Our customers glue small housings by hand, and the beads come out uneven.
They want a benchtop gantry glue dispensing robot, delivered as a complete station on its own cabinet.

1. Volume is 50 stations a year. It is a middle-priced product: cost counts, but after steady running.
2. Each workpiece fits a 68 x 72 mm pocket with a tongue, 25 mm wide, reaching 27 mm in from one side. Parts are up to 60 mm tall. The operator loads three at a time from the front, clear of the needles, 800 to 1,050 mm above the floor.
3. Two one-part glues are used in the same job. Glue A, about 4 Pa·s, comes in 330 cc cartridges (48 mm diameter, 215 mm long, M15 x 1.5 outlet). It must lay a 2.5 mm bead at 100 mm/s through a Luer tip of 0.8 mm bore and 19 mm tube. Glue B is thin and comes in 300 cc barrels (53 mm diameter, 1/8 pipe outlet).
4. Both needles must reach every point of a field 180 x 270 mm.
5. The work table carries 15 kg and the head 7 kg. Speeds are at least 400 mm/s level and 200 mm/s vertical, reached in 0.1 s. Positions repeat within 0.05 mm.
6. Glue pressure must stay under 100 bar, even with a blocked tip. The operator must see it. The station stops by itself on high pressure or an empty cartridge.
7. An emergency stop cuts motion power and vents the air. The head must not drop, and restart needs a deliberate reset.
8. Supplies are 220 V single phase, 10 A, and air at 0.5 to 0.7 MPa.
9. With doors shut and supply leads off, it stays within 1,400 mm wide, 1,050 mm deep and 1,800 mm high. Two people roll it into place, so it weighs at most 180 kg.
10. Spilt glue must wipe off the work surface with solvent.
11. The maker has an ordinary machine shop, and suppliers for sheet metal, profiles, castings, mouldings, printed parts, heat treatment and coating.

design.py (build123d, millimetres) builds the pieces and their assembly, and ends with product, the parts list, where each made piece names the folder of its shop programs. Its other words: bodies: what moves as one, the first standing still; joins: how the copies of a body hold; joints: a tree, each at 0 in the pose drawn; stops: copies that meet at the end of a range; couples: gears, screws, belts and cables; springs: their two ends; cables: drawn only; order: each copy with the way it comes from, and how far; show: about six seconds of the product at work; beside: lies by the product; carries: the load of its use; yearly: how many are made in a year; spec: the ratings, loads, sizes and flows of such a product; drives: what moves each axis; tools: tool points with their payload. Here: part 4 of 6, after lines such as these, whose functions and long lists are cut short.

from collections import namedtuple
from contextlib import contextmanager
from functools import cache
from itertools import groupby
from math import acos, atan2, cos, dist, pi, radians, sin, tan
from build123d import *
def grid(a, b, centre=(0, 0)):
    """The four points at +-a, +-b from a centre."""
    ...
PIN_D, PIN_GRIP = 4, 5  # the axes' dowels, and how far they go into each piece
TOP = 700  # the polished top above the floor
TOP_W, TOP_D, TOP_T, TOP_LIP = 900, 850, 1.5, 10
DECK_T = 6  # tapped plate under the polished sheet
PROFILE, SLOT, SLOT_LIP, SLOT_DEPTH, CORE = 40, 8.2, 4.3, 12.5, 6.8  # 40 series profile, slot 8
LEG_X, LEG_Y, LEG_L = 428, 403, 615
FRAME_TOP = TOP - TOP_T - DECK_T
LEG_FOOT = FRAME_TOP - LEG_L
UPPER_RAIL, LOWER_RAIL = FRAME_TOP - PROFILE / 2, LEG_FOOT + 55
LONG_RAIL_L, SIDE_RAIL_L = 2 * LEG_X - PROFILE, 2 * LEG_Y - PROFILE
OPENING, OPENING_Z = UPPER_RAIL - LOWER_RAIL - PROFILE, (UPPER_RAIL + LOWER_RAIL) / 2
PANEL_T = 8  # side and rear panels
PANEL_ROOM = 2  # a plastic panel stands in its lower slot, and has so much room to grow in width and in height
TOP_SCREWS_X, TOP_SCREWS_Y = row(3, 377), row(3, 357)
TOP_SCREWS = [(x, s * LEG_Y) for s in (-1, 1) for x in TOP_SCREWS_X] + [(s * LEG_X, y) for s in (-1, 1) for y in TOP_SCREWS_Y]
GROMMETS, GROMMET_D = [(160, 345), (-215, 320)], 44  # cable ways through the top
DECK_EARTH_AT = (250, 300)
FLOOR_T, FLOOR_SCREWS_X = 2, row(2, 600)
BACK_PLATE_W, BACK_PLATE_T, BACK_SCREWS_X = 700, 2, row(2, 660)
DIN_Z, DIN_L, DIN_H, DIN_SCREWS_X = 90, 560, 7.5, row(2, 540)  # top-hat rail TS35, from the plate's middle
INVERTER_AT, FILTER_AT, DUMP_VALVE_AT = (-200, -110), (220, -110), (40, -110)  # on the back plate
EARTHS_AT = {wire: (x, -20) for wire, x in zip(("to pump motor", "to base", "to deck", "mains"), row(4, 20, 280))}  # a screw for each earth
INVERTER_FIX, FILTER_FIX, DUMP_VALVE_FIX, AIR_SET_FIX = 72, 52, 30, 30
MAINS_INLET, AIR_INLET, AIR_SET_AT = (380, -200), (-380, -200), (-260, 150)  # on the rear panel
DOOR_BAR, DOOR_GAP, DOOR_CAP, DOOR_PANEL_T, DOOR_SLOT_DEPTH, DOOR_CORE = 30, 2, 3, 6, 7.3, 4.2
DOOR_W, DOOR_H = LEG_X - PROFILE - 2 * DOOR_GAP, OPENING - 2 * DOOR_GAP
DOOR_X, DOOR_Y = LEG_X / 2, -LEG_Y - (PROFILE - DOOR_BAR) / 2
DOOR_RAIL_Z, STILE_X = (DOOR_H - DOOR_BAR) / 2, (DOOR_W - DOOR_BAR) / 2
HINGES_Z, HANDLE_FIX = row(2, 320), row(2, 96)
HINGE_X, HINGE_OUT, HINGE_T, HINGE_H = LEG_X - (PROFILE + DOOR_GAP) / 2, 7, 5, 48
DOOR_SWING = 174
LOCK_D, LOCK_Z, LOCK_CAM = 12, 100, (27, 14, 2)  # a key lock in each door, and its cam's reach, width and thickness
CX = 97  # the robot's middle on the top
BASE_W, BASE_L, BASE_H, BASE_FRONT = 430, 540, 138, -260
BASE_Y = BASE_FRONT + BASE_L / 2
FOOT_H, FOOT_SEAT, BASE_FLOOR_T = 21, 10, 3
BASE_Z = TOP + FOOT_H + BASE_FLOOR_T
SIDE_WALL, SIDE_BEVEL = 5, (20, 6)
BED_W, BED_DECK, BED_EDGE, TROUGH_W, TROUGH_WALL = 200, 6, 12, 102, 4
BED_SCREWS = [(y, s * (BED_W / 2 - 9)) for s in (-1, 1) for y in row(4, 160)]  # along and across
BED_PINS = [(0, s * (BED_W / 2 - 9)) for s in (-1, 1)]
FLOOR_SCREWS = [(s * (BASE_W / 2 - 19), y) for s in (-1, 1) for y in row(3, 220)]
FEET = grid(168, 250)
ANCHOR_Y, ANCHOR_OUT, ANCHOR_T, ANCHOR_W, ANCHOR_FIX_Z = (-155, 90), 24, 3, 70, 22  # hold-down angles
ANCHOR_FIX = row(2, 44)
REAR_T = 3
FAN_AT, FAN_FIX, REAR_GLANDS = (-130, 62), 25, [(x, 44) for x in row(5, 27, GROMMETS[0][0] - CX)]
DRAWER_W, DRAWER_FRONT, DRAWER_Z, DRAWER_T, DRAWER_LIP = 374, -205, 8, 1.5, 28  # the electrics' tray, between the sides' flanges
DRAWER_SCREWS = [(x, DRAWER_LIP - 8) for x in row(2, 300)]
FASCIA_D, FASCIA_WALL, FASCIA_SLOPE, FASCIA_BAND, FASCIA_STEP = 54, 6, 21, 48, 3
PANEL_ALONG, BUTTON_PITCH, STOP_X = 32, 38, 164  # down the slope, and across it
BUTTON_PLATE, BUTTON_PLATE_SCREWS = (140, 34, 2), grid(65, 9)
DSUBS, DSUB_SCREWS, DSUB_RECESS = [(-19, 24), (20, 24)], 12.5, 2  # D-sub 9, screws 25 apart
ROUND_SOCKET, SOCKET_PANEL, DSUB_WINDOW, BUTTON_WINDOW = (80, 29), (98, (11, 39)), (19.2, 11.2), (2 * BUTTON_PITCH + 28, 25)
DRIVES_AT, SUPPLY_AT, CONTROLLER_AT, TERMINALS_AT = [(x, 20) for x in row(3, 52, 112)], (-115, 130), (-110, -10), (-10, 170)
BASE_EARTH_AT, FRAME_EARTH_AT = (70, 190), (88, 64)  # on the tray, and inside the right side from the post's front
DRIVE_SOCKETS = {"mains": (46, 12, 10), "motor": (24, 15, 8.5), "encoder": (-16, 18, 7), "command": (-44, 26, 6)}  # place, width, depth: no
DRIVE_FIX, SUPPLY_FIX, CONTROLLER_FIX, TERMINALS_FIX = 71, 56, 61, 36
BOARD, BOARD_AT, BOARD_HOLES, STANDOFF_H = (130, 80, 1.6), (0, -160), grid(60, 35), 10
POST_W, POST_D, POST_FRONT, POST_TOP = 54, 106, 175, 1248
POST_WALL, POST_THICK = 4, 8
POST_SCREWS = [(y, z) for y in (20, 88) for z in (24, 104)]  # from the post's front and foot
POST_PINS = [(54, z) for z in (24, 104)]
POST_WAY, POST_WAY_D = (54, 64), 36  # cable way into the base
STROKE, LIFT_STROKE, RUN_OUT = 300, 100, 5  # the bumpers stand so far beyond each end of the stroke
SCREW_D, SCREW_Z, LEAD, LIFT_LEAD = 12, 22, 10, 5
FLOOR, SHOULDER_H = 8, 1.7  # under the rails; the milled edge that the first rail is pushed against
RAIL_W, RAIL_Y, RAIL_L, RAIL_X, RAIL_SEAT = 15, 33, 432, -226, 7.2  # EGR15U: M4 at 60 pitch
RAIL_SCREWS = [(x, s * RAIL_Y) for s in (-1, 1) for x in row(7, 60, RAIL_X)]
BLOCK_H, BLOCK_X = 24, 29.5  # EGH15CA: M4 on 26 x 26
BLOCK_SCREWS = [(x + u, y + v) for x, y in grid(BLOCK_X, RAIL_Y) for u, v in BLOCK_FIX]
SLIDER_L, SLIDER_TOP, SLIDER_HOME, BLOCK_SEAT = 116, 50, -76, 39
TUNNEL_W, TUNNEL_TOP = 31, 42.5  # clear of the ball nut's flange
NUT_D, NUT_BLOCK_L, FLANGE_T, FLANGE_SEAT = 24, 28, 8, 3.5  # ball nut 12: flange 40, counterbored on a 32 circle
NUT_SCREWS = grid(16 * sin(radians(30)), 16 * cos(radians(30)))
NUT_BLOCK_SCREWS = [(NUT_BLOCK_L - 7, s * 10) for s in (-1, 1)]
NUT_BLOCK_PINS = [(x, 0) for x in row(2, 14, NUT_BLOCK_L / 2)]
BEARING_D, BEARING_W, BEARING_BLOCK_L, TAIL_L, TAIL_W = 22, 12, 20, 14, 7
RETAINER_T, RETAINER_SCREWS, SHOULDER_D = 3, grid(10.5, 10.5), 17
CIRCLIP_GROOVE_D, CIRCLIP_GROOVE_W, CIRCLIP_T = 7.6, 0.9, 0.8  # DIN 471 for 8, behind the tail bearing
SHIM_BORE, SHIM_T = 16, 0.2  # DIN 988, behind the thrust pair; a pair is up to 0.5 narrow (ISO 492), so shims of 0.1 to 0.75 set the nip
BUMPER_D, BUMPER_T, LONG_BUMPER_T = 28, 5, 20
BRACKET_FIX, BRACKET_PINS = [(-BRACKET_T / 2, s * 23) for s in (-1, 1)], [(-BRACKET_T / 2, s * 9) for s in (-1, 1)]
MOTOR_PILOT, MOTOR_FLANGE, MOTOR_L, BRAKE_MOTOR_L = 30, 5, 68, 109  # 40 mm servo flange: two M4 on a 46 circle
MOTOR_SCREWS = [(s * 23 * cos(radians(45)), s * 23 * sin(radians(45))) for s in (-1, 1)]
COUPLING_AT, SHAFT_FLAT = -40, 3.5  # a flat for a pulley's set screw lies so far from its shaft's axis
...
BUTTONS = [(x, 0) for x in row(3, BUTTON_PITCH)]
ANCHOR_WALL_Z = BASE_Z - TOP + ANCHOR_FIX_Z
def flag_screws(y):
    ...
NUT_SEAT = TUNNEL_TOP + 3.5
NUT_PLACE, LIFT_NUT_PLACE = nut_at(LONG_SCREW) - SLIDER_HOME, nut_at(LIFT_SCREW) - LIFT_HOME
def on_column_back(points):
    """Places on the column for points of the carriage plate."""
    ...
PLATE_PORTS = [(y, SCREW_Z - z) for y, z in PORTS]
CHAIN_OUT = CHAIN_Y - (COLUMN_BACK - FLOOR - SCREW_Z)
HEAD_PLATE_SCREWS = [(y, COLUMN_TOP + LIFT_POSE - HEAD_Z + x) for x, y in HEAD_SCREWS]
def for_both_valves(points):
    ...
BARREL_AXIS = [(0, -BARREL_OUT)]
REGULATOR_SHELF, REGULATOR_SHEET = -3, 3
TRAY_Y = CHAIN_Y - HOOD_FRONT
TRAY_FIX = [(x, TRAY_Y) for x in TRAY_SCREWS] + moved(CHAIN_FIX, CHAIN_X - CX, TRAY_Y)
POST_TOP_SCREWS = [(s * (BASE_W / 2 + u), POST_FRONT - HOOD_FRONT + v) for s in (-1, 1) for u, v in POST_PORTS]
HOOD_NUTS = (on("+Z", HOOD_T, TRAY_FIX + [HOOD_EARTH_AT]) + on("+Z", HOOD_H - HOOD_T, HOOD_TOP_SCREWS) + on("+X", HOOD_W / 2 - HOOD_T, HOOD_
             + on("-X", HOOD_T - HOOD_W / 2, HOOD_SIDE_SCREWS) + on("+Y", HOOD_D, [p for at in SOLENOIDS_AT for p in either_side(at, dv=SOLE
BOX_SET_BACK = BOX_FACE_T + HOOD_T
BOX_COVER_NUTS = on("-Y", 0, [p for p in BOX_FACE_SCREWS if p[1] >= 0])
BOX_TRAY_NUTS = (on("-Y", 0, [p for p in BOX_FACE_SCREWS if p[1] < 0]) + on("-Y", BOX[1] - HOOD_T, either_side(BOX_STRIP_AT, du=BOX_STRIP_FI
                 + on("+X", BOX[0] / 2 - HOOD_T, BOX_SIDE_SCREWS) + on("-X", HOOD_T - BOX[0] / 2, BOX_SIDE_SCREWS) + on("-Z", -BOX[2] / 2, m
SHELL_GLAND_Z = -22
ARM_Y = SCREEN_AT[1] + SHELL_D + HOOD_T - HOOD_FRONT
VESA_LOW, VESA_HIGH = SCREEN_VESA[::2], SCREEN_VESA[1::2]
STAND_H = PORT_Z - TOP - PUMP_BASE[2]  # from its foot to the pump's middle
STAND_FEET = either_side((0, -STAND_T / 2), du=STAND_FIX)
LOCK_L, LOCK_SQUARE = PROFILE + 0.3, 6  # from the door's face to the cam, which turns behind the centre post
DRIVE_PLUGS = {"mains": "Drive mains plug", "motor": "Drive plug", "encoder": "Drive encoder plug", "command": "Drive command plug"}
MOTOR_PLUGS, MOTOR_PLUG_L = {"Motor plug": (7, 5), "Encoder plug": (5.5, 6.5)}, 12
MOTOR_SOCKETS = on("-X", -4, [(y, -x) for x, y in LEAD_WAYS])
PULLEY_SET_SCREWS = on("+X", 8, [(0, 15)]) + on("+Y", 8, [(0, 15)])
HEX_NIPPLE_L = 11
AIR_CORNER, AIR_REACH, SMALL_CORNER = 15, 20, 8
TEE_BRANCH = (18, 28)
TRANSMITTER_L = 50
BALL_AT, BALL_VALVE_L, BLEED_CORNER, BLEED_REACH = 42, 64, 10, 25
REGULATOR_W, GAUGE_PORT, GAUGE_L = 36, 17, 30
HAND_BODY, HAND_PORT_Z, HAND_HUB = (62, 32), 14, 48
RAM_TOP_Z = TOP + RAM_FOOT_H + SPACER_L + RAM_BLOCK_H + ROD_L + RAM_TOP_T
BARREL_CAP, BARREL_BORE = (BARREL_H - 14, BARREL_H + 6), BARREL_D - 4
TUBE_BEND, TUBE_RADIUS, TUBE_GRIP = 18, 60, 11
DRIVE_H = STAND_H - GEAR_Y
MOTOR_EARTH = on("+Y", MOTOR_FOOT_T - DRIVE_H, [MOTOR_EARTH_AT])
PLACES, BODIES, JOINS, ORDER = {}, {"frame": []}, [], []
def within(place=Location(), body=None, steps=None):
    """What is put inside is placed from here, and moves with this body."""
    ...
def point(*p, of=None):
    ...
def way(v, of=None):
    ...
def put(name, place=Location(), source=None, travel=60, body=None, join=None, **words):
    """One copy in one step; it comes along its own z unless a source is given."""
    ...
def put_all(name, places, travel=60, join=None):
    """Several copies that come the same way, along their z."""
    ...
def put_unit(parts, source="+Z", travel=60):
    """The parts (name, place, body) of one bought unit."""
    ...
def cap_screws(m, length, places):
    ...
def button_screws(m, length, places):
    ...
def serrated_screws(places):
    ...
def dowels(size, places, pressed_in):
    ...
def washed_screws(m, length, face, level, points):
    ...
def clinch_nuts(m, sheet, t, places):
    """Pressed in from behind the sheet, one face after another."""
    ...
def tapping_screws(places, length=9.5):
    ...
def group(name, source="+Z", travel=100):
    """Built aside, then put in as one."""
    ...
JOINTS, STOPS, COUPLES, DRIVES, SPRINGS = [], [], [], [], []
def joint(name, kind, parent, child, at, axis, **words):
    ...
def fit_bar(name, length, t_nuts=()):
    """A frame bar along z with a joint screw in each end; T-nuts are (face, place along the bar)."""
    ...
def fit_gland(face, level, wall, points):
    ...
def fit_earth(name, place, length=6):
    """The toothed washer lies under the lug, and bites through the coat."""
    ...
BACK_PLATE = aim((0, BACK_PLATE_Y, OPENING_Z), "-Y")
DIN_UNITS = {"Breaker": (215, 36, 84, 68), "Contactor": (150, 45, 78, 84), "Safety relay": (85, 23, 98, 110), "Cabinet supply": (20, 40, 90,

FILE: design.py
FOOTED_UNITS = {"Inverter": (68, 128, 110, INVERTER_FIX, 12), "Mains filter": (52, 86, 40, FILTER_FIX), "Servo drive": (42, 126, 76, DRIVE_FIX, 14, tuple(DRIVE_SOCKETS.values())),
                "Base supply": (82, 98, 30, SUPPLY_FIX), "Motion controller": (130, 108, 32, CONTROLLER_FIX), "Terminal strip": (30, 60, 22, TERMINALS_FIX),
                "Box strip": (30, 108, 22, BOX_STRIP_FIX)}


def fit_cabinet():
    legs = {p: put("Leg", Pos(*p, LEG_FOOT)) for p in grid(LEG_X, LEG_Y)}
    up = lambda points: [("+Y", v) for v in points]
    for s in (-1, 1):
        with group("lower side rail", travel=LEG_L), within(aim((s * LEG_X, 0, LOWER_RAIL), "+Y")):
            sill = fit_bar("Side rail", SIDE_RAIL_L)
        put("Side panel", aim((s * LEG_X, 0, OPENING_Z), "+X"), "+Z", LEG_L, join=(sill, "rests"))
        with group("upper side rail"), within(aim((s * LEG_X, 0, UPPER_RAIL), "+Y", "-X")):
            fit_bar("Side rail", SIDE_RAIL_L, up(TOP_SCREWS_Y))
    under, inward = [("-Y", x) for x in FLOOR_SCREWS_X], [("-X", x) for x in BACK_SCREWS_X]
    with group("lower rear rail", travel=LEG_L), within(aim((0, LEG_Y, LOWER_RAIL), "+X")):
        fit_bar("Long rail", LONG_RAIL_L, under + inward)
    with group("rear panel", travel=LEG_L), within(aim((0, LEG_Y, OPENING_Z), "-Y")):
        put("Rear panel")
        fit_gland("-Z", -PANEL_T / 2, PANEL_T, [MAINS_INLET, AIR_INLET])
        put("Air set", aim((*AIR_SET_AT, -PANEL_T / 2), "-Z", "-X"))  # outside, where it is set and drained
        fixings = either_side(AIR_SET_AT, du=AIR_SET_FIX)
        button_screws(4, 16, on("-Z", -PANEL_T / 2 - 2, fixings))
        put_all("Washer M4", on("+Z", PANEL_T / 2, fixings))
        put_all("Nut M4", on("+Z", PANEL_T / 2 + 0.8, fixings))
    with group("front frame", travel=LEG_L):
        with group("upper front rail"), within(aim((0, -LEG_Y, UPPER_RAIL), "+X")):
            upper = fit_bar("Long rail", LONG_RAIL_L, up(TOP_SCREWS_X))
        with group("bearer", "+X", LEG_X + 40), within(aim((0, 0, UPPER_RAIL), "+Y")):
            fit_bar("Side rail", SIDE_RAIL_L)
        with group("upper rear rail", "+X", LEG_X + 40), within(aim((0, LEG_Y, UPPER_RAIL), "+X")):
            fit_bar("Long rail", LONG_RAIL_L, up(TOP_SCREWS_X))
        for x in BACK_SCREWS_X:
            put("T-nut", aim((x, LEG_Y - PROFILE / 2, UPPER_RAIL), "-Y"), "+X" if x > 0 else "-X", 110)
        with group("centre post", "+X", LEG_X + 40), within(Pos(0, -LEG_Y, OPENING_Z)):
            centre = fit_bar("Centre post", OPENING, up([0]))
        with group("lower front rail", "+X", LEG_X + 40), within(aim((0, -LEG_Y, LOWER_RAIL), "+X")):
            lower = fit_bar("Long rail", LONG_RAIL_L, under)
    front = -LEG_Y - PROFILE / 2
    for s in (-1, 1):
        for z in HINGES_Z:
            put("T-nut", aim((s * LEG_X, front, OPENING_Z + z), "-Y", "+Z"), "+Z", LEG_L)
        ends = [LEG_FOOT, *[OPENING_Z + z + k * HINGE_H / 2 for z in HINGES_Z for k in (-1, 1)], FRAME_TOP]
        for low, high in zip(ends[::2], ends[1::2]):
            put(f"Slot strip {high - low:g}", aim((s * LEG_X, front, (low + high) / 2), "-Y", "+Z"), join=(legs[s * LEG_X, -LEG_Y], "snap"))
    for rail, z in ((upper, UPPER_RAIL), (lower, LOWER_RAIL)):
        put(f"Slot strip {LONG_RAIL_L:g}", aim((0, front, z), "-Y"), join=(rail, "snap"))
    put(f"Slot strip {OPENING:g}", aim((0, front, OPENING_Z), "-Y", "+Z"), join=(centre, "snap"))
    with within(aim((0, PROFILE / 2 - LEG_Y, OPENING_Z), "+Y")):
        catch = put("Door catch")
        button_screws(5, 16, on("+Z", 6))
    with within(BACK_PLATE):
        with group("switchgear", [(0, 0, 30), (0, -700, 0)]):
            clinch_nuts(4, put("Back plate"), BACK_PLATE_T, BACK_PLATE_NUTS)
            rail = put("DIN rail", Pos(0, DIN_Z))
            button_screws(4, 6, on("+Z", 1, DIN_SCREWS))
            for name, (x, *_) in DIN_UNITS.items():
                put(name, Pos(x, DIN_Z, DIN_H), "-X", x + DIN_L / 2 + 80, join=(rail, "clamp"))
            put("Inverter", Pos(*INVERTER_AT) * Rot(0, 0, 90))
            put("Mains filter", Pos(*FILTER_AT))
            put("Dump valve", Pos(*DUMP_VALVE_AT))
            button_screws(4, 6, on("+Z", 2, GEAR_SCREWS))
            for wire, at in EARTHS_AT.items():
                fit_earth(wire, Pos(*at))
        button_screws(5, 12, on("+Z", 0, BACK_SCREWS))
    under_rails = LOWER_RAIL - PROFILE / 2 - FLOOR_T
    put("Cabinet floor", Pos(0, 0, under_rails), "-Z")
    button_screws(5, 12, on("-Z", under_rails, [(x, s * LEG_Y) for x in FLOOR_SCREWS_X for s in (-1, 1)]))
    for x, y in legs:
        put("Caster", Pos(x, y, LEG_FOOT) * Rot(0, 0, -90 if y > 0 else 90), "-Z")
    for side, s in (("left", -1), ("right", 1)):
        with within(Pos(s * DOOR_X, DOOR_Y, OPENING_Z) * Rot(0, 90 - 90 * s, 0)):
            fit_door(side + " door", catch)
    with group("deck"):
        put("Deck", Pos(0, 0, TOP - TOP_T))
        fit_earth("deck", on("-Z", FRAME_TOP, [DECK_EARTH_AT])[0])
    sheet = put("Top sheet", Pos(0, 0, TOP))
    button_screws(5, 16, on("+Z", TOP, TOP_SCREWS))
    put_all(f"Grommet {GROMMET_D}x{TOP_T + DECK_T}", on("+Z", TOP, GROMMETS), join=(sheet, "press"))


def fit_door(door, catch):
    """x runs toward the hinges."""
    face, hinges = -DOOR_BAR / 2, [Pos(HINGE_X - DOOR_X, -DOOR_BAR / 2 - HINGE_OUT, z) for z in HINGES_Z]
    key, lock_at = door + " lock", aim((-STILE_X, face, LOCK_Z), "-Y", "-X")
    with group(door, "-Y"), within(body=door):
        put("Door panel", Pos(0, 0, way("-Z")[2] * PANEL_ROOM / 2) * Rot(90, 0, 0))
        for s, toward in ((1, "-Z"), (-1, "+Z")):
            put("Door rail", aim((0, 0, s * DOOR_RAIL_Z), "+X", toward), (0, 0, s))
        for name, s in (("Hinge stile", 1), ("Handle stile", -1)):
            bar = put(name, Pos(s * STILE_X) * Rot(0, 90 + 90 * s, 0), (s, 0, 0))
            cap_screws(5, 35, on("+X" if s > 0 else "-X", s * (DOOR_W / 2 - 6), either_side((0, 0), dv=DOOR_RAIL_Z)))
            for end, k in (("+Z", 1), ("-Z", -1)):
                put("Stile cap", on(end, k * (DOOR_H / 2 - DOOR_CAP), [(s * STILE_X, 0)])[0], join=(bar, "press"))  # its plugs are ribbed
        put("Door handle", aim((-STILE_X, face, 0), "-Y", "+Z"))
        button_screws(5, 12, on("-Y", face - 5, [(-STILE_X, z) for z in HANDLE_FIX]))
        strike = put("Door strike", aim((-STILE_X, -face, 0), "+Y"), join=(bar, "glue"))
        lock = put_unit([("Lock body", lock_at), ("Lock plug", lock_at, key)], "-Y")
        put("Lock ring nut", lock_at * on("-Z", -DOOR_BAR)[0], travel=20)
        for at in hinges:
            put_unit([("Frame leaf", at, "frame"), ("Door leaf", at, door)], "-Y")
        button_screws(5, 12, on("-Y", face - HINGE_T, [(STILE_X, z) for z in HINGES_Z]))
    button_screws(5, 16, on("-Y", face - HINGE_T, [(LEG_X - DOOR_X, z) for z in HINGES_Z]))
    joint(door, "hinge", "frame", door, (HINGE_X - DOOR_X, face - HINGE_OUT, 0), "+Z", range=[0, DOOR_SWING], after={key: 90})
    JOINTS[-1]["axis"] = [0, 0, way("+X")[0]]
    STOPS.append({"joint": door, "at": 0, "between": [strike, catch]})
    with within(lock_at, key):
        put("Lock cam", Pos(0, 0, -LOCK_L), [(0, 0, -60), (-80, 0, 0), (0, OPENING * way("+Y")[2], 0)])
        put_all("Washer M4", on("-Z", -LOCK_L - LOCK_CAM[2]), 20)
        button_screws(4, 8, on("-Z", -LOCK_L - LOCK_CAM[2] - 0.8))
        joint(key, "hinge", door, key, (0, 0, 0), "+Z", range=[0, 90], holds_by=lock)


def along_axis(x, back=False):
    """On the screw's axis, z toward the motor or away from it; y stays upright."""
    return aim((x, 0, SCREW_Z), "-X" if back else "+X", "-Y" if back else "+Y")


def fit_screw(name, parent, child, channel_copy, screw, pose, home):
    """Ball screw, nut and both supports, built up and laid on the channel's dowels."""
    screw_body, nut_x, bearing, tail = name + " screw", nut_at(screw) + pose - home, screw.bearing, tail_at(screw)
    dowels("4x10", on("+Z", -PIN_GRIP, support_pins(screw)), channel_copy)
    with group(screw_body):
        shaft, nut = put_unit([(screw.name + " ball screw", along_axis(0), screw_body), (screw.name + " ball nut", along_axis(nut_x), child)])
        with within(body=child):
            nut_block = put("Nut block", Pos(nut_x), "+X", 450)
            cap_screws(4, 10, on("-X", nut_x - FLANGE_SEAT, moved(NUT_SCREWS, 0, SCREW_Z)))
            dowels("4x10", on("+Z", TUNNEL_TOP - PIN_GRIP, moved(NUT_BLOCK_PINS, nut_x)), nut_block)
        with group("fixed support", "+X", 130):
            housing = put("Bearing block", Pos(bearing))
            front_stop = put("Bumper" if screw.bumper == BUMPER_T else "Long bumper", along_axis(bearing - BEARING_BLOCK_L, True), join=(housing, "glue"))
            at = along_axis(bearing - BEARING_W)
            put("Thrust shim", at * Pos(0, 0, -SHIM_T))
            put_unit([("Thrust outer ring", at, parent), ("Thrust inner ring", at, screw_body)], "+X")
            put("Retainer", along_axis(bearing))
            cap_screws(3, 8, on("+X", bearing + RETAINER_T, moved(RETAINER_SCREWS, 0, SCREW_Z)))
        put("Lock nut", along_axis(bearing), travel=100, body=screw_body)
        with group("floating support", "-X"):
            housing = put("Tail block", Pos(tail))
            tail_stop = put("Bumper", along_axis(tail), join=(housing, "glue"))
            at = along_axis(tail - TAIL_L + 2)
            _, inner = put_unit([("Tail outer ring", at, parent), ("Tail inner ring", at, screw_body)], "-X")  # its balls carry the outer ring, which slides in its seat
            JOINS.append([inner, shaft, "press"])
        put("Circlip", at * Pos(0, 0, -CIRCLIP_GROOVE_W), "-X", 20, screw_body, (shaft, "snap"))
    cap_screws(5, 10, on("-Z", 5.5 - FLOOR, support_screws(screw)))
    ends = [home - screw.stroke - RUN_OUT - pose, home + RUN_OUT - pose]
    joint(name, "slide", parent, child, (pose, 0, SCREW_Z), "+X", range=ends)
    joint(screw_body, "hinge", parent, screw_body, (0, 0, SCREW_Z), "+X")
    STOPS.extend([{"joint": name, "at": ends[0], "between": [nut, tail_stop]}, {"joint": name, "at": ends[1], "between": [nut_block, front_stop]}])
    COUPLES.append({"follows": screw_body, "drive": name, "ratio": -360 / screw.lead, "between": [shaft, nut], "unit": True})
    return shaft


def servo_drive(name, motor, lead, **words):
    """100 W servo: 0.32 N m rated, to which its drive is limited, 3000 rpm, through a ball screw of 90%."""
    thrust = round(2 * pi * 0.318 * 0.9 / lead * 1000)
    DRIVES.append({"joint": name, "by": motor, "rated": thrust, "peak": thrust, "speed": 50 * lead, **words})


def fit_slider(name, length, flag_y):
    with group(name.lower()):
        put(name)
        put("Home flag", Pos(length / 2, flag_y), "+X")
        button_screws(3, 6, on("+X", length / 2 + FLAG_T, flag_screws(flag_y)))


def fit_long_axis(name, child, channel_copy, slider_name, pose):
    """The table and the bridge are alike inside; the first rail lies against the shoulder, and the slider sets the second."""
    for s in (-1, 1):
        put("Rail", Pos(RAIL_X, s * RAIL_Y))
    cap_screws(4, 16, on("+Z", RAIL_SEAT, RAIL_SCREWS))
    for x, y in grid(BLOCK_X, RAIL_Y):
        put("Guide block", Pos(pose + x, y), "+X", 80 - pose - x, body=child)
    shaft = fit_screw(name, "frame", child, channel_copy, LONG_SCREW, pose, SLIDER_HOME)
    with within(Pos(pose), child):
        fit_slider(slider_name, SLIDER_L, RAIL_Y)
        cap_screws(4, 20, on("+Z", BLOCK_SEAT, BLOCK_SCREWS))
        cap_screws(4, 10, on("+Z", NUT_SEAT, moved(NUT_BLOCK_SCREWS, NUT_PLACE)))
    put("Motor bracket")
    cap_screws(4, 10, on("-Z", 4.5 - FLOOR, BRACKET_FIX))
    at = along_axis(0, True) * Rot(0, 0, 90)
    with group(name + " motor", "+X", 120):
        motor = put_unit([("Servo motor", at, "frame"), ("Servo rotor", at, name + " screw")], "+X")
        coupling = put("Coupling", along_axis(COUPLING_AT), "-X", body=name + " screw", join=(motor[1], "clamp"))
    JOINS.append([coupling, shaft, "clamp"])
    cap_screws(4, 12, on("+X", MOTOR_FLANGE, moved(MOTOR_SCREWS, 0, SCREW_Z)))
    for plug, socket in zip(MOTOR_PLUGS, MOTOR_SOCKETS):
        put(plug, at * socket, join=(motor[0], "press"))  # each has a latch
    put("Home sensor", Pos(*SENSOR_AT))
    cap_screws(3, 20, on("+Z", SENSOR_H, [SENSOR_AT]))
    servo_drive(name, motor, LEAD)


TABLE = aim((CX, TABLE_MOTOR_Y, TABLE_SEAT), "+Z", "+Y")
BRIDGE = aim((CX + BRIDGE_MOTOR_X, POST_FRONT - FLOOR, BEAM_Z), "-Y")
LIFT = aim((HEAD_X, COLUMN_BACK - FLOOR, COLUMN_TOP), "-Y", "+Z")
MOTOR_PLATE = Pos(HEAD_X, COLUMN_BACK - FLOOR - SCREW_Z, COLUMN_TOP)
BASE, FASCIA = Pos(CX, BASE_Y, BASE_Z), Pos(CX, BASE_FRONT, BASE_Z)


def fit_table_axis():
    bed = put("Bed")
    put_all(f"Grommet {LEAD_WAY_D}x{FLOOR}", on("-Z", -FLOOR, LEAD_WAYS), join=(bed, "press"))
    fit_long_axis("table", "table", bed, "Table slider", TABLE_POSE)
    for turn in (0, 180):
        put("Table cap", Pos(TABLE_MID) * Rot(0, 0, turn) * Pos(TABLE_COVER_L / 2))
    tapping_screws(on("-Z", SCREW_Z - BED_DECK, grid((BASE_L - TABLE_CAP_L) / 2, TABLE_CAP_Y, (TABLE_MID, 0))), 16)
    put("Table cover", Pos(TABLE_MID))
    tapping_screws(on("+Z", TABLE_CROWN, moved(TABLE_COVER_SCREWS, TABLE_MID)))
    with within(Pos(TABLE_POSE, 0, TABLE_WING_TOP), "table"):
        saddle = put("Saddle")
        cap_screws(4, 12, on("+Z", SADDLE_T - 4.5, SADDLE_SCREWS))
        dowels("5x14", on("+Z", 0, FIXTURE_PINS), saddle)
        put("Fixture", Pos(0, 0, SADDLE_T))
        cap_screws(5, 12, on("+Z", SADDLE_T + FIXTURE[2] - 5.5, FIXTURE_SCREWS))
    return bed


def fit_operator(name, place, wall, nut):
    copy = put(name, place, travel=70)
    put(nut, place * Pos(0, 0, -wall) * Rot(180, 0, 0), travel=45)
    return copy


def fit_fascia():
    put("Fascia")
    with within(Location(SLOPE)):
        with group("button plate"):
            put("Button plate")
            for colour, at in zip(("Yellow", "Green", "Red"), on("+Z", BUTTON_PLATE[2], BUTTONS)):
                fit_operator(colour + " button", at, BUTTON_PLATE[2], "Button nut")
        button_screws(3, 8, on("+Z", BUTTON_PLATE[2], BUTTON_PLATE_SCREWS))
        put("Stop disc", Pos(STOP_X))
        fit_operator("Stop button", Pos(STOP_X, 0, 0.8), FASCIA_WALL + 0.8, "Panel nut")
    fit_operator("Round socket", on("-Y", FASCIA_FRONT, [ROUND_SOCKET])[0], FASCIA_WALL + FASCIA_STEP, "Panel nut")
    sockets = []
    for at in on("-Y", FASCIA_FRONT + DSUB_RECESS, DSUBS):
        with within(at):
            sockets.append(put("D-sub socket"))
            put_all("Jack screw", on("+Z", 1, either_side((0, 0), du=DSUB_SCREWS)))
    put("D-sub plug", on("-Y", FASCIA_FRONT + DSUB_RECESS, DSUBS)[0], join=(sockets[0], "press"))  # its two thumb screws hold it


def fit_electrics():
    """The tray with its units and the rear plate: one drawer."""
    tray, under = put("Electrics tray"), DRAWER_Z - DRAWER_T
    clinch_nuts(4, tray, DRAWER_T, DRAWER_NUTS)
    for x, y in moved(BOARD_HOLES, *BOARD_AT):
        put("Standoff", Pos(x, y, under), "-Z", join=(tray, "press"))
    put("IO board", Pos(*BOARD_AT, under + STANDOFF_H))
    button_screws(3, 6, on("+Z", under + STANDOFF_H + BOARD[2], moved(BOARD_HOLES, *BOARD_AT)))
    with within(Pos(0, 0, DRAWER_Z)):
        w, _, h = FOOTED_UNITS["Servo drive"][:3]
        for at in DRIVES_AT:
            with within(Pos(*at) * Rot(0, 0, 90)):
                drive = put("Servo drive")
                for socket, (x, *_) in DRIVE_SOCKETS.items():
                    put(DRIVE_PLUGS[socket], Pos(x, 10 - w / 2, h), travel=20, join=(drive, "press"))  # each has a latch
        for name, at in (("Base supply", SUPPLY_AT), ("Motion controller", CONTROLLER_AT), ("Terminal strip", TERMINALS_AT)):
            put(name, Pos(*at))
        button_screws(4, 6, on("+Z", 2, UNIT_SCREWS))
        fit_earth("base", Pos(*BASE_EARTH_AT))
    with within(Pos(0, BASE_L / 2)):
        with group("rear plate", "+Y"):
            put("Rear plate")
            put("Fan", on("-Y", 0, [FAN_AT])[0])
            button_screws(4, 30, on("+Y", REAR_T, grid(FAN_FIX, FAN_FIX, FAN_AT)))
            put_all("Nut M4", on("-Y", -20, grid(FAN_FIX, FAN_FIX, FAN_AT)))
            fit_gland("+Y", REAR_T, REAR_T, REAR_GLANDS)
        serrated_screws(on("+Y", REAR_T, DRAWER_SCREWS))


def fit_base():
    with group("table axis"), within(TABLE):
        bed = fit_table_axis()
    for side, s, inward, outward in (("Left", -1, "+X", "-X"), ("Right", 1, "-X", "+X")):
        with group(side + " flank", (s, 0, 0)):
            wall = CX + s * (BASE_W / 2 - SIDE_WALL)
            dowels("5x12", on(outward, wall, moved(POST_PINS, POST_FRONT, BASE_Z)), put(side + " side", BASE))
            column = put(side + " post", Pos(CX + s * BASE_W / 2, POST_FRONT, BASE_Z), (s, 0, 0))
            cap_screws(6, 12, on(inward, wall, moved(POST_SCREWS, POST_FRONT, BASE_Z)))
            dowels("5x14", on("-Y", POST_FRONT + POST_THICK - 1, [(CX + x, BEAM_Z + z) for x, z in BEAM_PINS if x * s > 0]), column)
            if s > 0:
                put_all(f"Grommet {POST_WAY_D}x{SIDE_WALL + POST_THICK}", on(inward, wall, moved([POST_WAY], POST_FRONT, BASE_Z)), join=(column, "press"))
                put_all(f"Grommet {LEAD_WAY_D}x{POST_THICK}", on("-Y", POST_FRONT, moved(LEAD_WAYS, CX + BRIDGE_MOTOR_X, BEAM_Z)), join=(column, "press"))
                fit_earth("frame", on(inward, wall, moved([FRAME_EARTH_AT], POST_FRONT, BASE_Z))[0])
    with within(BASE):
        dowels("4x10", on("-Z", BASE_H - BED_EDGE + PIN_GRIP, [p[::-1] for p in BED_PINS]), bed)
        cap_screws(4, 12, on("-Z", BASE_H - BED_EDGE - 5, [p[::-1] for p in BED_SCREWS]))
    with group("fascia", "-Y"), within(FASCIA):
        fit_fascia()
    with within(BASE):
        with group("base floor", "-Z"):
            clinch_nuts(5, put("Base floor"), BASE_FLOOR_T, FOOT_NUTS)
        serrated_screws(on("-Z", -BASE_FLOOR_T, FLOOR_SCREWS + TONGUE_SCREWS))
        put_all("Foot", on("-Z", -BASE_FLOOR_T, FEET))
        button_screws(5, 16, on("-Z", -BASE_FLOOR_T - FOOT_SEAT, FEET))
        with group("electrics", "+Y", BASE_L):
            fit_electrics()
        serrated_screws(on("+Y", BASE_L / 2 + REAR_T, REAR_SCREWS))
    for s, y in ANCHORS:
        with within(Pos(CX + s * BASE_W / 2, y, TOP) * Rot(0, 0, 90 - 90 * s)):
            put("Anchor", source="+X")
            button_screws(5, 8, on("+X", ANCHOR_T, [(v, ANCHOR_WALL_Z) for v in ANCHOR_FIX]))


def fit_bridge():
    with group("bridge axis"):
        fit_long_axis("bridge", "carriage", put("Beam"), "Bridge slider", BRIDGE_POSE)
        with within(Pos(BRIDGE_POSE), "carriage"):
            dowels("4x10", on("+Z", BRIDGE_WING_TOP - PIN_GRIP, CARRIAGE_PINS), "Bridge slider-1")
    with within(Pos(-BRIDGE_MOTOR_X)):
        cap_screws(5, 12, on("+Z", -3.5, BEAM_SCREWS))
        for turn in (0, 180):
            with within(Rot(0, 0, turn) * Pos(BEAM_L / 2)):
                put("Beam cap", source="+X")
                cap_screws(4, 12, on("+X", 4, PORTS))
        put("Beam cover")
        tapping_screws(on("+Z", BEAM_CROWN, BEAM_COVER_SCREWS))

def fit_lift():
    with within(LIFT):
        column = put("Column")
        put_all(f"Grommet {SENSOR_WAY_D}x{FLOOR}", on("+Z", 0, [SENSOR_WAY]), join=(column, "press"))
        for s in (-1, 1):
            put("Lift rail", Pos(LIFT_RAIL_X, s * LIFT_RAIL_Y))
        cap_screws(3, 10, on("+Z", LIFT_RAIL_SEAT, LIFT_RAIL_SCREWS))
        for x, y in grid(LIFT_BLOCK_X, LIFT_RAIL_Y):
            put("Lift block", Pos(LIFT_POSE + x, y), "+X", 180, body="head")
        put("Home sensor", Pos(*LIFT_SENSOR_AT))
        cap_screws(3, 20, on("+Z", SENSOR_H, [LIFT_SENSOR_AT]))
        fit_screw("lift", "carriage", "head", column, LIFT_SCREW, LIFT_POSE, LIFT_HOME)
        dowels("4x10", [place * Pos(0, 0, -PIN_GRIP) for place in on_column_back(COLUMN_PINS)], column)
        with within(Pos(LIFT_POSE), "head"):
            fit_slider("Lift slider", LIFT_SLIDER_L, LIFT_RAIL_Y)
            cap_screws(3, 30, on("+Z", LIFT_BLOCK_SEAT, LIFT_BLOCK_SCREWS))
            cap_screws(4, 10, on("+Z", NUT_SEAT, moved(NUT_BLOCK_SCREWS, LIFT_NUT_PLACE)))
        with within(Pos(-COLUMN_L) * Rot(0, 0, 180)):
            put("Foot cap", source="+X")
            cap_screws(4, 12, on("+X", 6, PORTS))
    with within(MOTOR_PLATE):
        with group("motor plate"):
            put("Motor plate")
            at = Pos(0, BELT_CENTRES)
            motor = put_unit([("Brake motor", at, "carriage"), ("Brake motor rotor", at, "lift motor")], "-Z")
            fixings = moved(MOTOR_SCREWS, 0, BELT_CENTRES)
            cap_screws(4, 16, on("-Z", -MOTOR_FLANGE, fixings))
            put_all("Washer M4", on("+Z", MOTOR_PLATE_T, fixings))
            put_all("Nut M4", on("+Z", MOTOR_PLATE_T + 0.8, fixings))
            with within(Pos(0, CHAIN_OUT) * Rot(180, 0, 0)):
                put("Chain end")
                button_screws(4, 8, on("+Z", 2, CHAIN_FIX))
        cap_screws(4, 12, on("+Z", MOTOR_PLATE_T, PLATE_PORTS))
        pulleys = []
        for body, y, turn in (("lift screw", 0, 180), ("lift motor", BELT_CENTRES, 0)):
            with within(Pos(0, y, PULLEY_Z) * Rot(0, 0, turn), body):
                pulleys.append(put("Pulley"))
                for place in PULLEY_SET_SCREWS:
                    put("Set screw M3x4", place * Pos(0, 0, SHAFT_FLAT - 4), travel=15)
        belt = put("Belt", Pos(0, 0, PULLEY_Z + 1.5), in_place="wound")  # an endless belt, slipped on with the motor slid in
        put("Belt cap")
        tapping_screws(on("-Z", 0, LIFT_CAP_SCREWS), 16)
        joint("lift motor", "hinge", "carriage", "lift motor", (0, BELT_CENTRES, 0), "+Z")
        COUPLES.append({"follows": "lift motor", "drive": "lift screw", "between": pulleys[::-1], "belt": belt})
        servo_drive("lift", motor, LIFT_LEAD, brake=True)
    with within(LIFT * Pos(-COLUMN_L / 2)):
        put("Lift cover")
        tapping_screws(on("+Z", LIFT_CROWN, LIFT_COVER_SCREWS))


def fit_air_elbow(place):
    """The outlet points along the place's x."""
    put_unit([("Elbow stud", place), ("Air elbow", place)], tuple(way("+Z", place)), 20)


def fit_regulator(outlet_turns):
    """Gauge and elbows of a regulator; each turn is (side, the way that its elbow points)."""
    with within(aim((0, -GAUGE_PORT, 0), "-Y")):
        dial = Pos(0, 0, GAUGE_L - 4)
        put_unit([("Gauge", Location()), ("Gauge dial", dial), ("Gauge pointer", dial * Pos(0, 0, 1) * Rot(0, 0, 225))])
    for s, toward in outlet_turns:
        fit_air_elbow(aim((s * REGULATOR_W / 2, 0, 0), (s, 0, 0), toward))


def slant(degrees):
    """A way in the x-z plane, from +x toward +z."""
    return (cos(radians(degrees)), 0, sin(radians(degrees)))


VALVES = {side: Pos(HEAD_X + s * VALVE_X, HEAD_FACE - MOUNT[1] - VALVE_FLAT, HEAD_Z + VALVE_Z) for side, s in (("left", -1), ("right", 1))}
AIR_PORT_SLANTS = {"left": (25, 10), "right": (132, 132)}
INLET_CORNER, INLET_UP, BRASS_CORNER, BRASS_REACH, BRASS_SLANT = 30, 13, 10, 22, 132


def fit_valve(side, tip):
    needle_body = side + " needle"
    body = put("Valve body")
    put("Needle packing", Pos(0, 0, PACKING_Z[0]), [(0, 0, WINDOW[0] - PACKING_Z[0] + 1), (0, -40, 0)])
    put("Packing nut", source=[(0, 0, WINDOW[0] - PACKING_Z[1] + 1), (0, -40, 0)])
    put("Needle guide", Pos(0, 0, AIR_FLOOR), join=(body, "press"))
    put("O-ring 12x2.5", Pos(0, 0, SPIGOT_L + 1), "-Z")
    with group("nozzle", "-Z"):
        nozzle = put("Nozzle")
        seat = put("Seat", Pos(0, 0, SPIGOT_L - SEAT_H), join=(nozzle, "press"))
        with within(Pos(0, 0, -NOZZLE_L) * Rot(180, 0, 0)):
            adaptor = put("Luer adaptor")
            hub, _ = put_unit([(tip + " tip", Pos(0, 0, LUER_L)), (tip + " tip tube", Pos(0, 0, LUER_L + 5))])
            JOINS.append([hub, adaptor, "press"])  # a Luer lock: a taper drawn tight by a quick thread
    with group("needle", travel=120), within(body=needle_body):
        needle = put("Needle")
        put("Nut M3", Pos(0, 0, STEM_Z - 2.4))
        piston = put("Piston", Pos(0, 0, PISTON_Z))
        put("O-ring 6.4x1", Pos(0, 0, STEM_SEAL_Z), in_place="opened")
        put("O-ring 18.5x2", Pos(0, 0, PISTON_Z + PISTON_H / 2), in_place="opened")
    spring = put("Valve spring", Pos(0, 0, PISTON_Z + PISTON_H))
    with group("valve cap"), within(Pos(0, 0, VALVE_H)):
        with group("stroke screw"):
            stroke = put("Stroke screw", Pos(0, 0, VALVE_CAP_H + STROKE_GAP))
            put("Stroke nut", Pos(0, 0, VALVE_CAP_H), "-Z")
            put("O-ring 6.4x1", Pos(0, 0, VALVE_CAP_H + STROKE_GAP + STROKE_SEAL_Z), in_place="opened")
        put("Valve cap", source="-Z")
        put("O-ring 22x1.5", Pos(0, 0, -1), in_place="opened")
    for z, degrees in zip(AIR_PORTS_Z, AIR_PORT_SLANTS[side]):
        put("Small elbow", aim((0, SPOT_FACE - VALVE_D / 2, z), "-Y", slant(degrees)), travel=20)
    with group("valve mount", "+Y"):
        mount = put("Valve mount", Pos(0, VALVE_FLAT + MOUNT[1], -VALVE_Z))
        put_all("Dowel 3x12", on("-Y", VALVE_FLAT + 8, VALVE_PIN), join=(mount, "press"))
    cap_screws(4, 12, on("+Y", VALVE_FLAT + MOUNT[1] - 6, VALVE_SCREWS))
    joint(needle_body, "slide", "head", needle_body, (0, 0, PISTON_Z), "+Z", range=[0, NEEDLE_LIFT])
    STOPS.extend([{"joint": needle_body, "at": 0, "between": [needle, seat]}, {"joint": needle_body, "at": NEEDLE_LIFT, "between": [piston, stroke]}])
    SPRINGS.append({"copy": spring, "from": [needle_body, point(0, 0, PISTON_Z + PISTON_H)], "to": ["head", point(0, 0, VALVE_H - SPIGOT_L)]})
    area = pi / 4 * (AIR_BORE**2 - STEM_D**2)
    DRIVES.append({"joint": needle_body, "by": [body, piston], "rated": round(0.5 * area), "peak": round(0.7 * area), "speed": 100})


HEAD = Pos(HEAD_X, HEAD_FACE, HEAD_Z)
BARREL_BACK = HEAD * Pos(0, -BARREL_PLATE[1], BARREL_PLATE_Z)
BARREL = BARREL_BACK * Pos(0, -BARREL_OUT, BARREL_BLOCK[2])
COLLAR = BARREL_BACK * Pos(0, 0, BARREL_PLATE[2] - COLLAR_H)
HEAD_REGULATOR = COLLAR * Pos(*REGULATOR_AT, REGULATOR_SHELF - REGULATOR_SHEET / 2 - REGULATOR_NECK)
SHORT_TUBE = HEAD_REGULATOR * Pos(REGULATOR_W / 2 + AIR_CORNER, 0, AIR_REACH)
FINGER_VALVE = SHORT_TUBE * Pos(TUBE_RADIUS, 0, 4) * Rot(0, TUBE_BEND, 0) * Pos(-TUBE_RADIUS, 0, 3)
CAP_ADAPTOR_L, COUPLER_L, OUTLET_L = 13, 42, 18


def fit_barrel():
    with within(BARREL_BACK):
        put("Barrel plate", Pos(0, BARREL_PLATE[1]))
        put("Barrel block", source="-Y")
        cap_screws(5, 50, on("-Y", 5.5 - BARREL_BLOCK[1], BARREL_BLOCK_SCREWS))
        put("Tube nipple", on("-Z", 0, BARREL_AXIS)[0])
    with within(COLLAR):
        put("Barrel collar", source="-Y")
        cap_screws(4, 16, on("+Y", BARREL_PLATE[1], COLLAR_SCREWS))
        put("Regulator bracket", source="+X")
        cap_screws(3, 8, on("+X", COLLAR_W / 2 + REGULATOR_SHEET, REGULATOR_SCREWS))
    with within(HEAD_REGULATOR):
        with group("regulator", "-Z"):
            put("Regulator")
            fit_regulator([(-1, "-Z"), (1, "+Z")])
        put("Regulator nut", Pos(0, 0, REGULATOR_NECK + REGULATOR_SHEET))
    tube = put("Short tube", SHORT_TUBE, travel=15, join=(f"Air elbow-{len(PLACES['Air elbow'])}", "press"))  # held at both ends by push-in collets
    put("Finger valve", FINGER_VALVE, join=(tube, "press"))
    with within(BARREL):
        barrel = put("Barrel", travel=150)
        put("Follower", Pos(0, 0, 48), travel=180, join=(barrel, "press"))  # its wiper lip slides down as the barrel empties
        put("Barrel cap")
        put("Cap adaptor", Pos(0, 0, BARREL_CAP[1]))
        put("Quick coupler", Pos(0, 0, BARREL_CAP[1] + CAP_ADAPTOR_L))
    put("Set screw M4x6", COLLAR * on("-Y", -BARREL_OUT - BARREL_D / 2 - 6, [(0, COLLAR_H / 2)])[0])


def fit_head():
    with within(HEAD):
        head_plate = put("Head plate", source="-Y")
        cap_screws(5, 12, on("-Y", 5.5, HEAD_PLATE_SCREWS))
        put_all("Dowel 3x12", on("-Y", 7, for_both_valves(MOUNT_PINS)), join=(head_plate, "press"))
    for side, tip in (("left", "Metal"), ("right", "Pink")):
        with group(side + " valve", "-Y"), within(VALVES[side]):
            fit_valve(side, tip)
    with within(HEAD):
        cap_screws(4, 16, on("-Y", 4.5 - MOUNT[1], for_both_valves(MOUNT_SCREWS)))
    with group("barrel", "-Y"):
        fit_barrel()
    with within(BARREL_BACK):
        cap_screws(5, 12, on("-Y", 5.5, BARREL_PLATE_SCREWS))
    with within(VALVES["left"] * aim((0, -13, INLET_Z), "-Y", "+Z")):
        put("Inlet elbow")
        put("Hose end", aim((INLET_UP, 0, INLET_CORNER), "+X"), travel=20)
    put("Brass elbow", VALVES["right"] * aim((0, -13, INLET_Z), "-Y", slant(BRASS_SLANT)))


HOOD = Pos(CX, HOOD_FRONT, POST_TOP)
BOX_PLACE = HOOD * Pos(0, BOX_SET_BACK, HOOD_H + BOX[2] / 2)
SCREEN = aim(SCREEN_AT, "-Y")
SHELL_PORTS = on("-Y", 1.5 - SHELL_H / 2 - SHELL_CROWN, [(x, SHELL_GLAND_Z) for x in SHELL_GLANDS])


def fit_hood():
    with within(HOOD):
        with group("hood back", "+Y", 200):
            floor = put("Hood back")
            clinch_nuts(4, floor, HOOD_T, HOOD_NUTS)
            put("Edge trim", Pos(*POST_MOUTH_AT, HOOD_T), join=(floor, "press"))
            fit_earth("hood", Pos(*HOOD_EARTH_AT, HOOD_T))
            fit_gland("+Y", HOOD_D, HOOD_T, HOOD_GLANDS)
            put("Chain tray", Pos(0, TRAY_Y, HOOD_T))
            button_screws(4, 6, on("+Z", HOOD_T + 1.5, TRAY_FIX[:2]))
            with within(Pos(CHAIN_X - CX, TRAY_Y, HOOD_T + 1.5)):
                put("Chain end")
                button_screws(4, 8, on("+Z", 2, CHAIN_FIX))
            for at in SOLENOIDS_AT:
                put("Solenoid valve", aim((at[0], HOOD_D, at[1]), "+Y", "-Z"))
                button_screws(4, 6, on("+Y", HOOD_D + 2, either_side(at, dv=SOLENOID_FIX)))
        serrated_screws(on("+Z", HOOD_T, POST_TOP_SCREWS))
    with group("hood", travel=230):
        with within(HOOD):
            put("Hood")
            put("Legend plate", on("-Y", 0, [SELECTOR_AT])[0])
            fit_operator("Power selector", on("-Y", -0.8, [SELECTOR_AT])[0], HOOD_T + 0.8, "Panel nut")
        with group("instrument box"), within(BOX_PLACE):
            tray = put("Box tray")
            clinch_nuts(4, tray, HOOD_T, BOX_TRAY_NUTS)
            fit_gland("+Y", BOX[1], HOOD_T, BOX_GLANDS)
            put("Box strip", on("-Y", BOX[1] - HOOD_T, [BOX_STRIP_AT])[0])
            button_screws(4, 6, on("-Y", BOX[1] - HOOD_T - 2, either_side(BOX_STRIP_AT, du=BOX_STRIP_FIX)))
            with group("box cover", travel=150):
                clinch_nuts(4, put("Box cover"), HOOD_T, BOX_COVER_NUTS)
            for face, s in (("-X", -1), ("+X", 1)):
                button_screws(4, 6, on(face, s * BOX[0] / 2, BOX_SIDE_SCREWS))
        with within(HOOD):
            button_screws(4, 6, on("-Z", HOOD_H - HOOD_T, BOX_SCREWS))
            arm = put("Screen arm", Pos(HOOD_W / 2, 0, ARM_Z - POST_TOP), "+X")
            put("Tie mount", aim((HOOD_W / 2 + 31, ARM_Y + ARM_T, ARM_Z - POST_TOP - ARM_H / 2 - 1), "+Y"), join=(arm, "glue"))
            put("Arm doubler", aim((HOOD_W / 2 - HOOD_T - DOUBLER_T, 0, ARM_Z - POST_TOP), "+X"), "-X")
            button_screws(5, 16, on("+X", HOOD_W / 2 + ARM_T, ARM_HOOD_SCREWS))
    with within(HOOD):
        serrated_screws(on("+Z", HOOD_H, HOOD_TOP_SCREWS))
        for face, s in (("-X", -1), ("+X", 1)):
            button_screws(4, 6, on(face, s * HOOD_W / 2, HOOD_SIDE_SCREWS))
    with within(BOX_PLACE * Rot(90, 0, 0)):
        with group("box face"):
            put("Box face")
            indicator = put("Pressure indicator", Pos(*INDICATOR_AT, BOX_FACE_T), travel=90)
            put("Indicator clamp", Pos(*INDICATOR_AT) * Rot(180, 0, 0), travel=90, join=(indicator, "clamp"))
            put("Keypad", Pos(*KEYPAD_AT, BOX_FACE_T))
            cap_screws(3, 12, on("+Z", BOX_FACE_T + 9, moved(KEYPAD_SCREWS, *KEYPAD_AT)))
        button_screws(4, 8, on("+Z", BOX_FACE_T, BOX_FACE_SCREWS))
    with within(SCREEN):
        back = -SHELL_D - HOOD_T
        rear = put("Screen back", Pos(0, 0, -SHELL_D))
        put_all(f"Grommet {SHELL_WAY_D}x{HOOD_T}", on("-Z", back, [SHELL_WAY]), join=(rear, "press"))
        button_screws(5, 16, on("-Z", back - ARM_T, ARM_SCREWS))
        put_all("Nut M5", on("+Z", -SHELL_D, ARM_SCREWS))
        shell = put("Screen shell", travel=80)
        put("Cable bush", SHELL_PORTS[1], join=(shell, "press"))
        tapping_screws(on("-Z", back, SHELL_SCREWS))
        put("Screen bezel", Pos(0, BEZEL_Z, -BEZEL_SUNK))
        at = Pos(0, BEZEL_Z, BEZEL[2] - BEZEL_SUNK)
        JOINS.append([*put_unit([("Touch screen", at), ("Display", at * Pos(0, 0, 4))], travel=80), "glue"])
        button_screws(4, 8, on("-Z", back, VESA_HIGH))
        button_screws(4, 16, on("-Z", back - ARM_T, VESA_LOW))


RAM, RAM_TOP = Pos(*RAM_AT, TOP), Pos(*RAM_AT, RAM_TOP_Z)
HAND_VALVE = RAM_TOP * aim(HAND_VALVE_AT, "-Y")
RAM_REGULATOR = HAND_VALVE * Pos(HAND_BODY[0] / 2 + HEX_NIPPLE_L + REGULATOR_W / 2, 0, HAND_PORT_Z) * Rot(-90 - REGULATOR_TILT, 0, 0)
REED_Z, REED_TURN, TUBE_TIE_Z = 59, 170, 118  # the switch's middle is level with the piston's when the cartridge is empty
TIES_Z = (40, 110, 218, 286)


def fit_bleed(lever_body):
    """A ball valve along z, shut, with its lever above and its elbow pointing down."""
    valve = put_unit([("Bleed valve", Location()), ("Bleed lever", aim((0, 0, BALL_AT), "+X", "+Y"), lever_body)])
    put("Bleed elbow", Pos(0, 0, BALL_VALVE_L) * Rot(0, 0, 180))
    joint(lever_body, "hinge", "frame", lever_body, (0, 0, BALL_AT), "+X", range=[0, 90], holds_by=valve)


def fit_ram():
    with within(RAM):
        with group("ram foot"):
            put("Ram foot")
            put_all("Spacer", on("+Z", RAM_FOOT_H, SPACERS))
            cap_screws(5, 20, on("-Z", 11, SPACERS))
        washed_screws(5, 30, "+Z", RAM_FOOT_H, RAM_SCREWS)
        with within(Pos(0, 0, RAM_FOOT_H + SPACER_L)):
            h = RAM_BLOCK_H
            with group("outlet block"):
                put("Outlet block")
                put("O-ring 10x2", Pos(0, 0, h - 0.75))
                put("Cartridge socket", Pos(0, 0, h))
                cap_screws(4, 12, on("+Z", h + SOCKET_FLOOR - 6.5, SOCKET_SCREWS))
                rods = put_all("Tie rod", on("+Z", h, RODS))
                for z in TIES_Z:
                    put("Cable tie", Pos(*RODS[1], h + z), in_place="tied", join=(rods[1], "tie"))  # it goes round the tubes and leads too
                cap_screws(6, 25, on("-Z", 17, RODS))
            cap_screws(5, 35, on("+Z", h - 6, SPACERS))
            put("Cartridge", Pos(0, 0, h + SOCKET_FLOOR))
            put("Sleeve", Pos(0, 0, h + SOCKET_FLOOR), travel=300, join=("Cartridge socket-1", "rests"))
    with within(aim((RAM_AT[0] - RAM_W / 2, RAM_AT[1], PORT_Z), "-X", "+Z")):
        fit_bleed("bleed lever")
    with within(RAM_TOP):
        with group("ram cylinder"):
            put("Ram top", Pos(0, 0, -RAM_TOP_T))
            barrel, _, piston = put_unit([("Cylinder", Location()), ("Cylinder head", Location()), ("Piston rod", Pos(0, 0, PUSHER_Z + PUSHER_H - RAM_TOP_Z), "ram")], travel=130)
            put("Pusher", Pos(0, 0, PUSHER_Z - RAM_TOP_Z), "-Z", body="ram")
            for z, toward in zip(CYLINDER_PORTS, ("+X", "-Z")):
                fit_air_elbow(aim((0, 23, z), "+Y", toward))
            with within(Pos(0, 0, REED_Z) * Rot(0, 0, REED_TURN)):
                switch = put("Reed switch", source="+X")
                band = put("Switch band", in_place="tied", join=(barrel, "tie"))
                JOINS.append([band, switch, "tie"])
            put("Tube tie", Pos(0, 0, TUBE_TIE_Z), in_place="tied", join=(barrel, "tie"))  # it goes round the air tube too
        cap_screws(6, 16, on("+Z", -6.5, RODS))
        joint("ram", "slide", "frame", "ram", (0, 0, 0), "+Z", range=[-RAM_DOWN, RAM_UP])
        area = pi / 4 * 40**2
        DRIVES.append({"joint": "ram", "by": [barrel, piston], "rated": round(0.5 * area), "peak": round(0.7 * area), "speed": 50})
    with group("hand valve", "-Y"):
        put("Hand valve bracket", RAM_TOP)
        with within(HAND_VALVE):
            rod_at = aim((-3, 0, HAND_HUB + 11), "-X")
            parts = [("Hand valve hub", Pos(0, 0, HAND_HUB)), ("Hand lever", rod_at), ("Hand grip", rod_at * Pos(0, 0, 57))]
            valve = put_unit([("Hand valve", Location())] + [(*part, "hand lever") for part in parts])
            cap_screws(5, 10, on("-Z", -HAND_BRACKET_T, HAND_VALVE_FIX))
            joint("hand lever", "hinge", "frame", "hand lever", (0, 0, HAND_HUB), "+Z", range=[-45, 45], holds_by=valve[:2])
            half = HAND_BODY[0] / 2
            for s in (-1, 1):
                fit_air_elbow(aim((0, s * half, HAND_PORT_Z), (0, s, 0), "+X"))
            put("Silencer", aim((-half, 0, HAND_PORT_Z), "-X"))
            put("Hex nipple", aim((half, 0, HAND_PORT_Z), "+X"))
        with group("regulator", "+X"), within(RAM_REGULATOR):
            put("Regulator")
            put("Regulator nut", Pos(0, 0, REGULATOR_NECK))
            fit_regulator([(1, (0, cos(radians(REGULATOR_TILT)), sin(radians(REGULATOR_TILT))))])
    with within(RAM_TOP):
        cap_screws(5, 12, on("+Z", HAND_BRACKET_T, HAND_BRACKET_SCREWS))


PUMP = aim((PUMP_X, PUMP_REAR, PORT_Z), "-Y")
GEAR_MOTOR = aim((PUMP_X, GEARHEAD_Y, PORT_Z - GEAR_Y), "-Y")
RISER = Pos(PUMP_X + PUMP_W / 2 + RISER_OUT, RAM_AT[1], PORT_Z + ELBOW_UP)
RISER_PARTS = (("Swivel", SWIVEL_L, 90), ("Check valve", CHECK_L, 90), ("Pipe nipple", NIPPLE_L, 90), ("Tee", TEE_L, 90), ("Tee", TEE_L, -90), ("Hose end", HOSE_END_L, 90))
HOSE_BLEED = RISER * aim((0, -TEE_BRANCH[0], SWIVEL_L + CHECK_L + NIPPLE_L + TEE_L + TEE_BRANCH[1]), "-Y", "+Z")  # on the second tee, toward the operator
TRANSMITTER = RISER * aim((0, TEE_BRANCH[0], SWIVEL_L + CHECK_L + NIPPLE_L + TEE_BRANCH[1]), "+Y", "+Z")


def fit_pump():
    with within(Pos(PUMP_X, PUMP_BASE_Y, TOP)):
        put("Pump base")
    with within(PUMP):
        with group("pump"):
            rear = put("Pump rear plate")
            put("Shaft seal", Pos(*SHAFTS[0]), "-Z", join=(rear, "press"))
            put_all("Dowel 4x40", on("+Z", 3, PUMP_DOWELS), join=(rear, "press"))
            put("Gear plate", Pos(0, 0, REAR_PLATE_T))
            shafts, gears = [], []
            for body, name, at, turn in zip(("pump", "idler"), ("Drive shaft", "Idler shaft"), SHAFTS, (180 / TEETH, 0)):
                with group(body + " gear"), within(Pos(*at, REAR_PLATE_T) * Rot(0, 0, turn), body):
                    shafts.append(put(name))
                    put("Key", Pos(KEY_SEAT, 0, GEAR_W / 2), "+X")
                    gears.append(put("Pump gear"))
                joint(body, "hinge", "frame", body, (*at, 0), "+Z")
            COUPLES.append({"follows": "idler", "drive": "pump", "ratio": -1, "between": gears[::-1]})
            front = REAR_PLATE_T + GEAR_W
            put("Pump front plate", Pos(0, 0, front))
            cap_screws(4, 35, on("+Z", front + FRONT_PLATE_T - 4.5, PUMP_SCREWS))
            put("Pump stand", source="-Z", travel=80)
            cap_screws(4, 20, on("-Z", 6.5 - STAND_T, STAND_SCREWS))
        washed_screws(6, 20, "+Y", STAND_FOOT[1] - STAND_H, STAND_FEET)
    with within(GEAR_MOTOR):
        with group("pump drive", "-Z"):
            put("Motor foot")
            fit_earth("pump motor", MOTOR_EARTH[0], 8)
            motor = put_unit([("Gear motor", Location()), ("Gear motor shaft", Location(), "pump")], "-Z", 130)
            button_screws(6, 20, on("+Z", MOTOR_FOOT_T, GEARHEAD_SCREWS))
            coupling = put("Pump coupling", Pos(0, 0, 18), body="pump", join=(motor[1], "clamp"))
        JOINS.append([coupling, shafts[0], "clamp"])
        washed_screws(5, 16, "+Y", MOTOR_FOOT_T - DRIVE_H, [(x, -y) for x, y in MOTOR_FOOT_SCREWS])
        DRIVES.append({"joint": "pump", "by": motor, "rated": SLIP_TORQUE, "peak": SLIP_TORQUE, "speed": 540})  # 60 W at 1350 rpm through 15:1 of 66% gives 4.2 N m, but the coupling is set to slip at this
    inlet = aim((PUMP_X - PUMP_W / 2, RAM_AT[1], PORT_Z), "-X")
    put("Brass adaptor", inlet)
    put("Union", inlet * Pos(0, 0, ADAPTOR_L))
    put("Pipe elbow", aim((PUMP_X + PUMP_W / 2, RAM_AT[1], PORT_Z), "+X", "+Z"))
    z = 0
    for name, length, turn in RISER_PARTS:
        put(name, RISER * Pos(0, 0, z) * Rot(0, 0, turn))
        z += length
    put_unit([("Pressure transmitter", TRANSMITTER), ("Transmitter plug", TRANSMITTER * Pos(0, 0, TRANSMITTER_L))], "+Y")
    with within(HOSE_BLEED):
        fit_bleed("hose bleed lever")


fit_cabinet()
fit_ram()
with group("pump set", [(15, 0, 0), (0, 0, 120)]):
    fit_pump()
washed_screws(5, 20, "+Z", TOP + PUMP_BASE[2], moved(PUMP_BASE_SCREWS, PUMP_X, PUMP_BASE_Y))
with group("robot", [(0, 0, 10), (700, 0, 0)]):
    fit_base()
    with within(BRIDGE):
        fit_bridge()
    with within(body="carriage"):
        carriage_place = BRIDGE * Pos(BRIDGE_POSE, 0, BRIDGE_WING_TOP)
        with group("lift unit", "-Y", 250):
            fit_lift()
            with within(carriage_place):
                put("Carriage plate", source=[(0, 0, -PIN_GRIP - 1), (0, -220, 0)])
                cap_screws(5, 12, on("-Z", 5.5, COLUMN_SCREWS))
        with within(carriage_place):
            cap_screws(5, 20, on("+Z", CARRIAGE[2], CARRIAGE_SCREWS))
washed_screws(5, 12, "+Z", TOP + ANCHOR_T, ANCHOR_SCREWS)
fit_hood()
with within(body="head"):
    fit_head()
for z in (779, 1112):
    put("Tie mount", aim((CX + BASE_W / 2 + POST_W, POST_FRONT + 16, z), "+X"), join=("Right post-1", "glue"))
put("Bleed cup", Pos(*point(0, 0, BALL_VALVE_L + BLEED_CORNER, of=HOSE_BLEED)[:2], TOP), join=("Top sheet-1", "rests"))
put("Mains plug", aim((MAINS_INLET[0] - 220, LEG_Y + 130, 18), "+X"), "+Z")


# ================================================================ cables, tubes and hoses
CABLES = []
RUBBER, GREY_CABLE, BLUE, EARTH = "black rubber", "#8a8c90 plastic", "#3070c8 plastic", "green-yellow plastic"
MOTOR_CABLE, ENCODER_CABLE = "#2a2420 plastic", "#2c2438 plastic"


def stations(points):
    """Pairs of body and point; a body's name holds for the points after it."""
    body, found = "frame", []
    for p in points:
        if isinstance(p, str):
            body = p
        else:
            found.append((body, Vector(p)))
    return found


def lay(d, finish, through):
    rounded = lambda v, digits: [round(a, digits) for a in v]
    CABLES.append({"d": d, "finish": finish, "through": [[body, rounded(p, 1), rounded(v.normalized(), 3)] for body, p, v in through]})
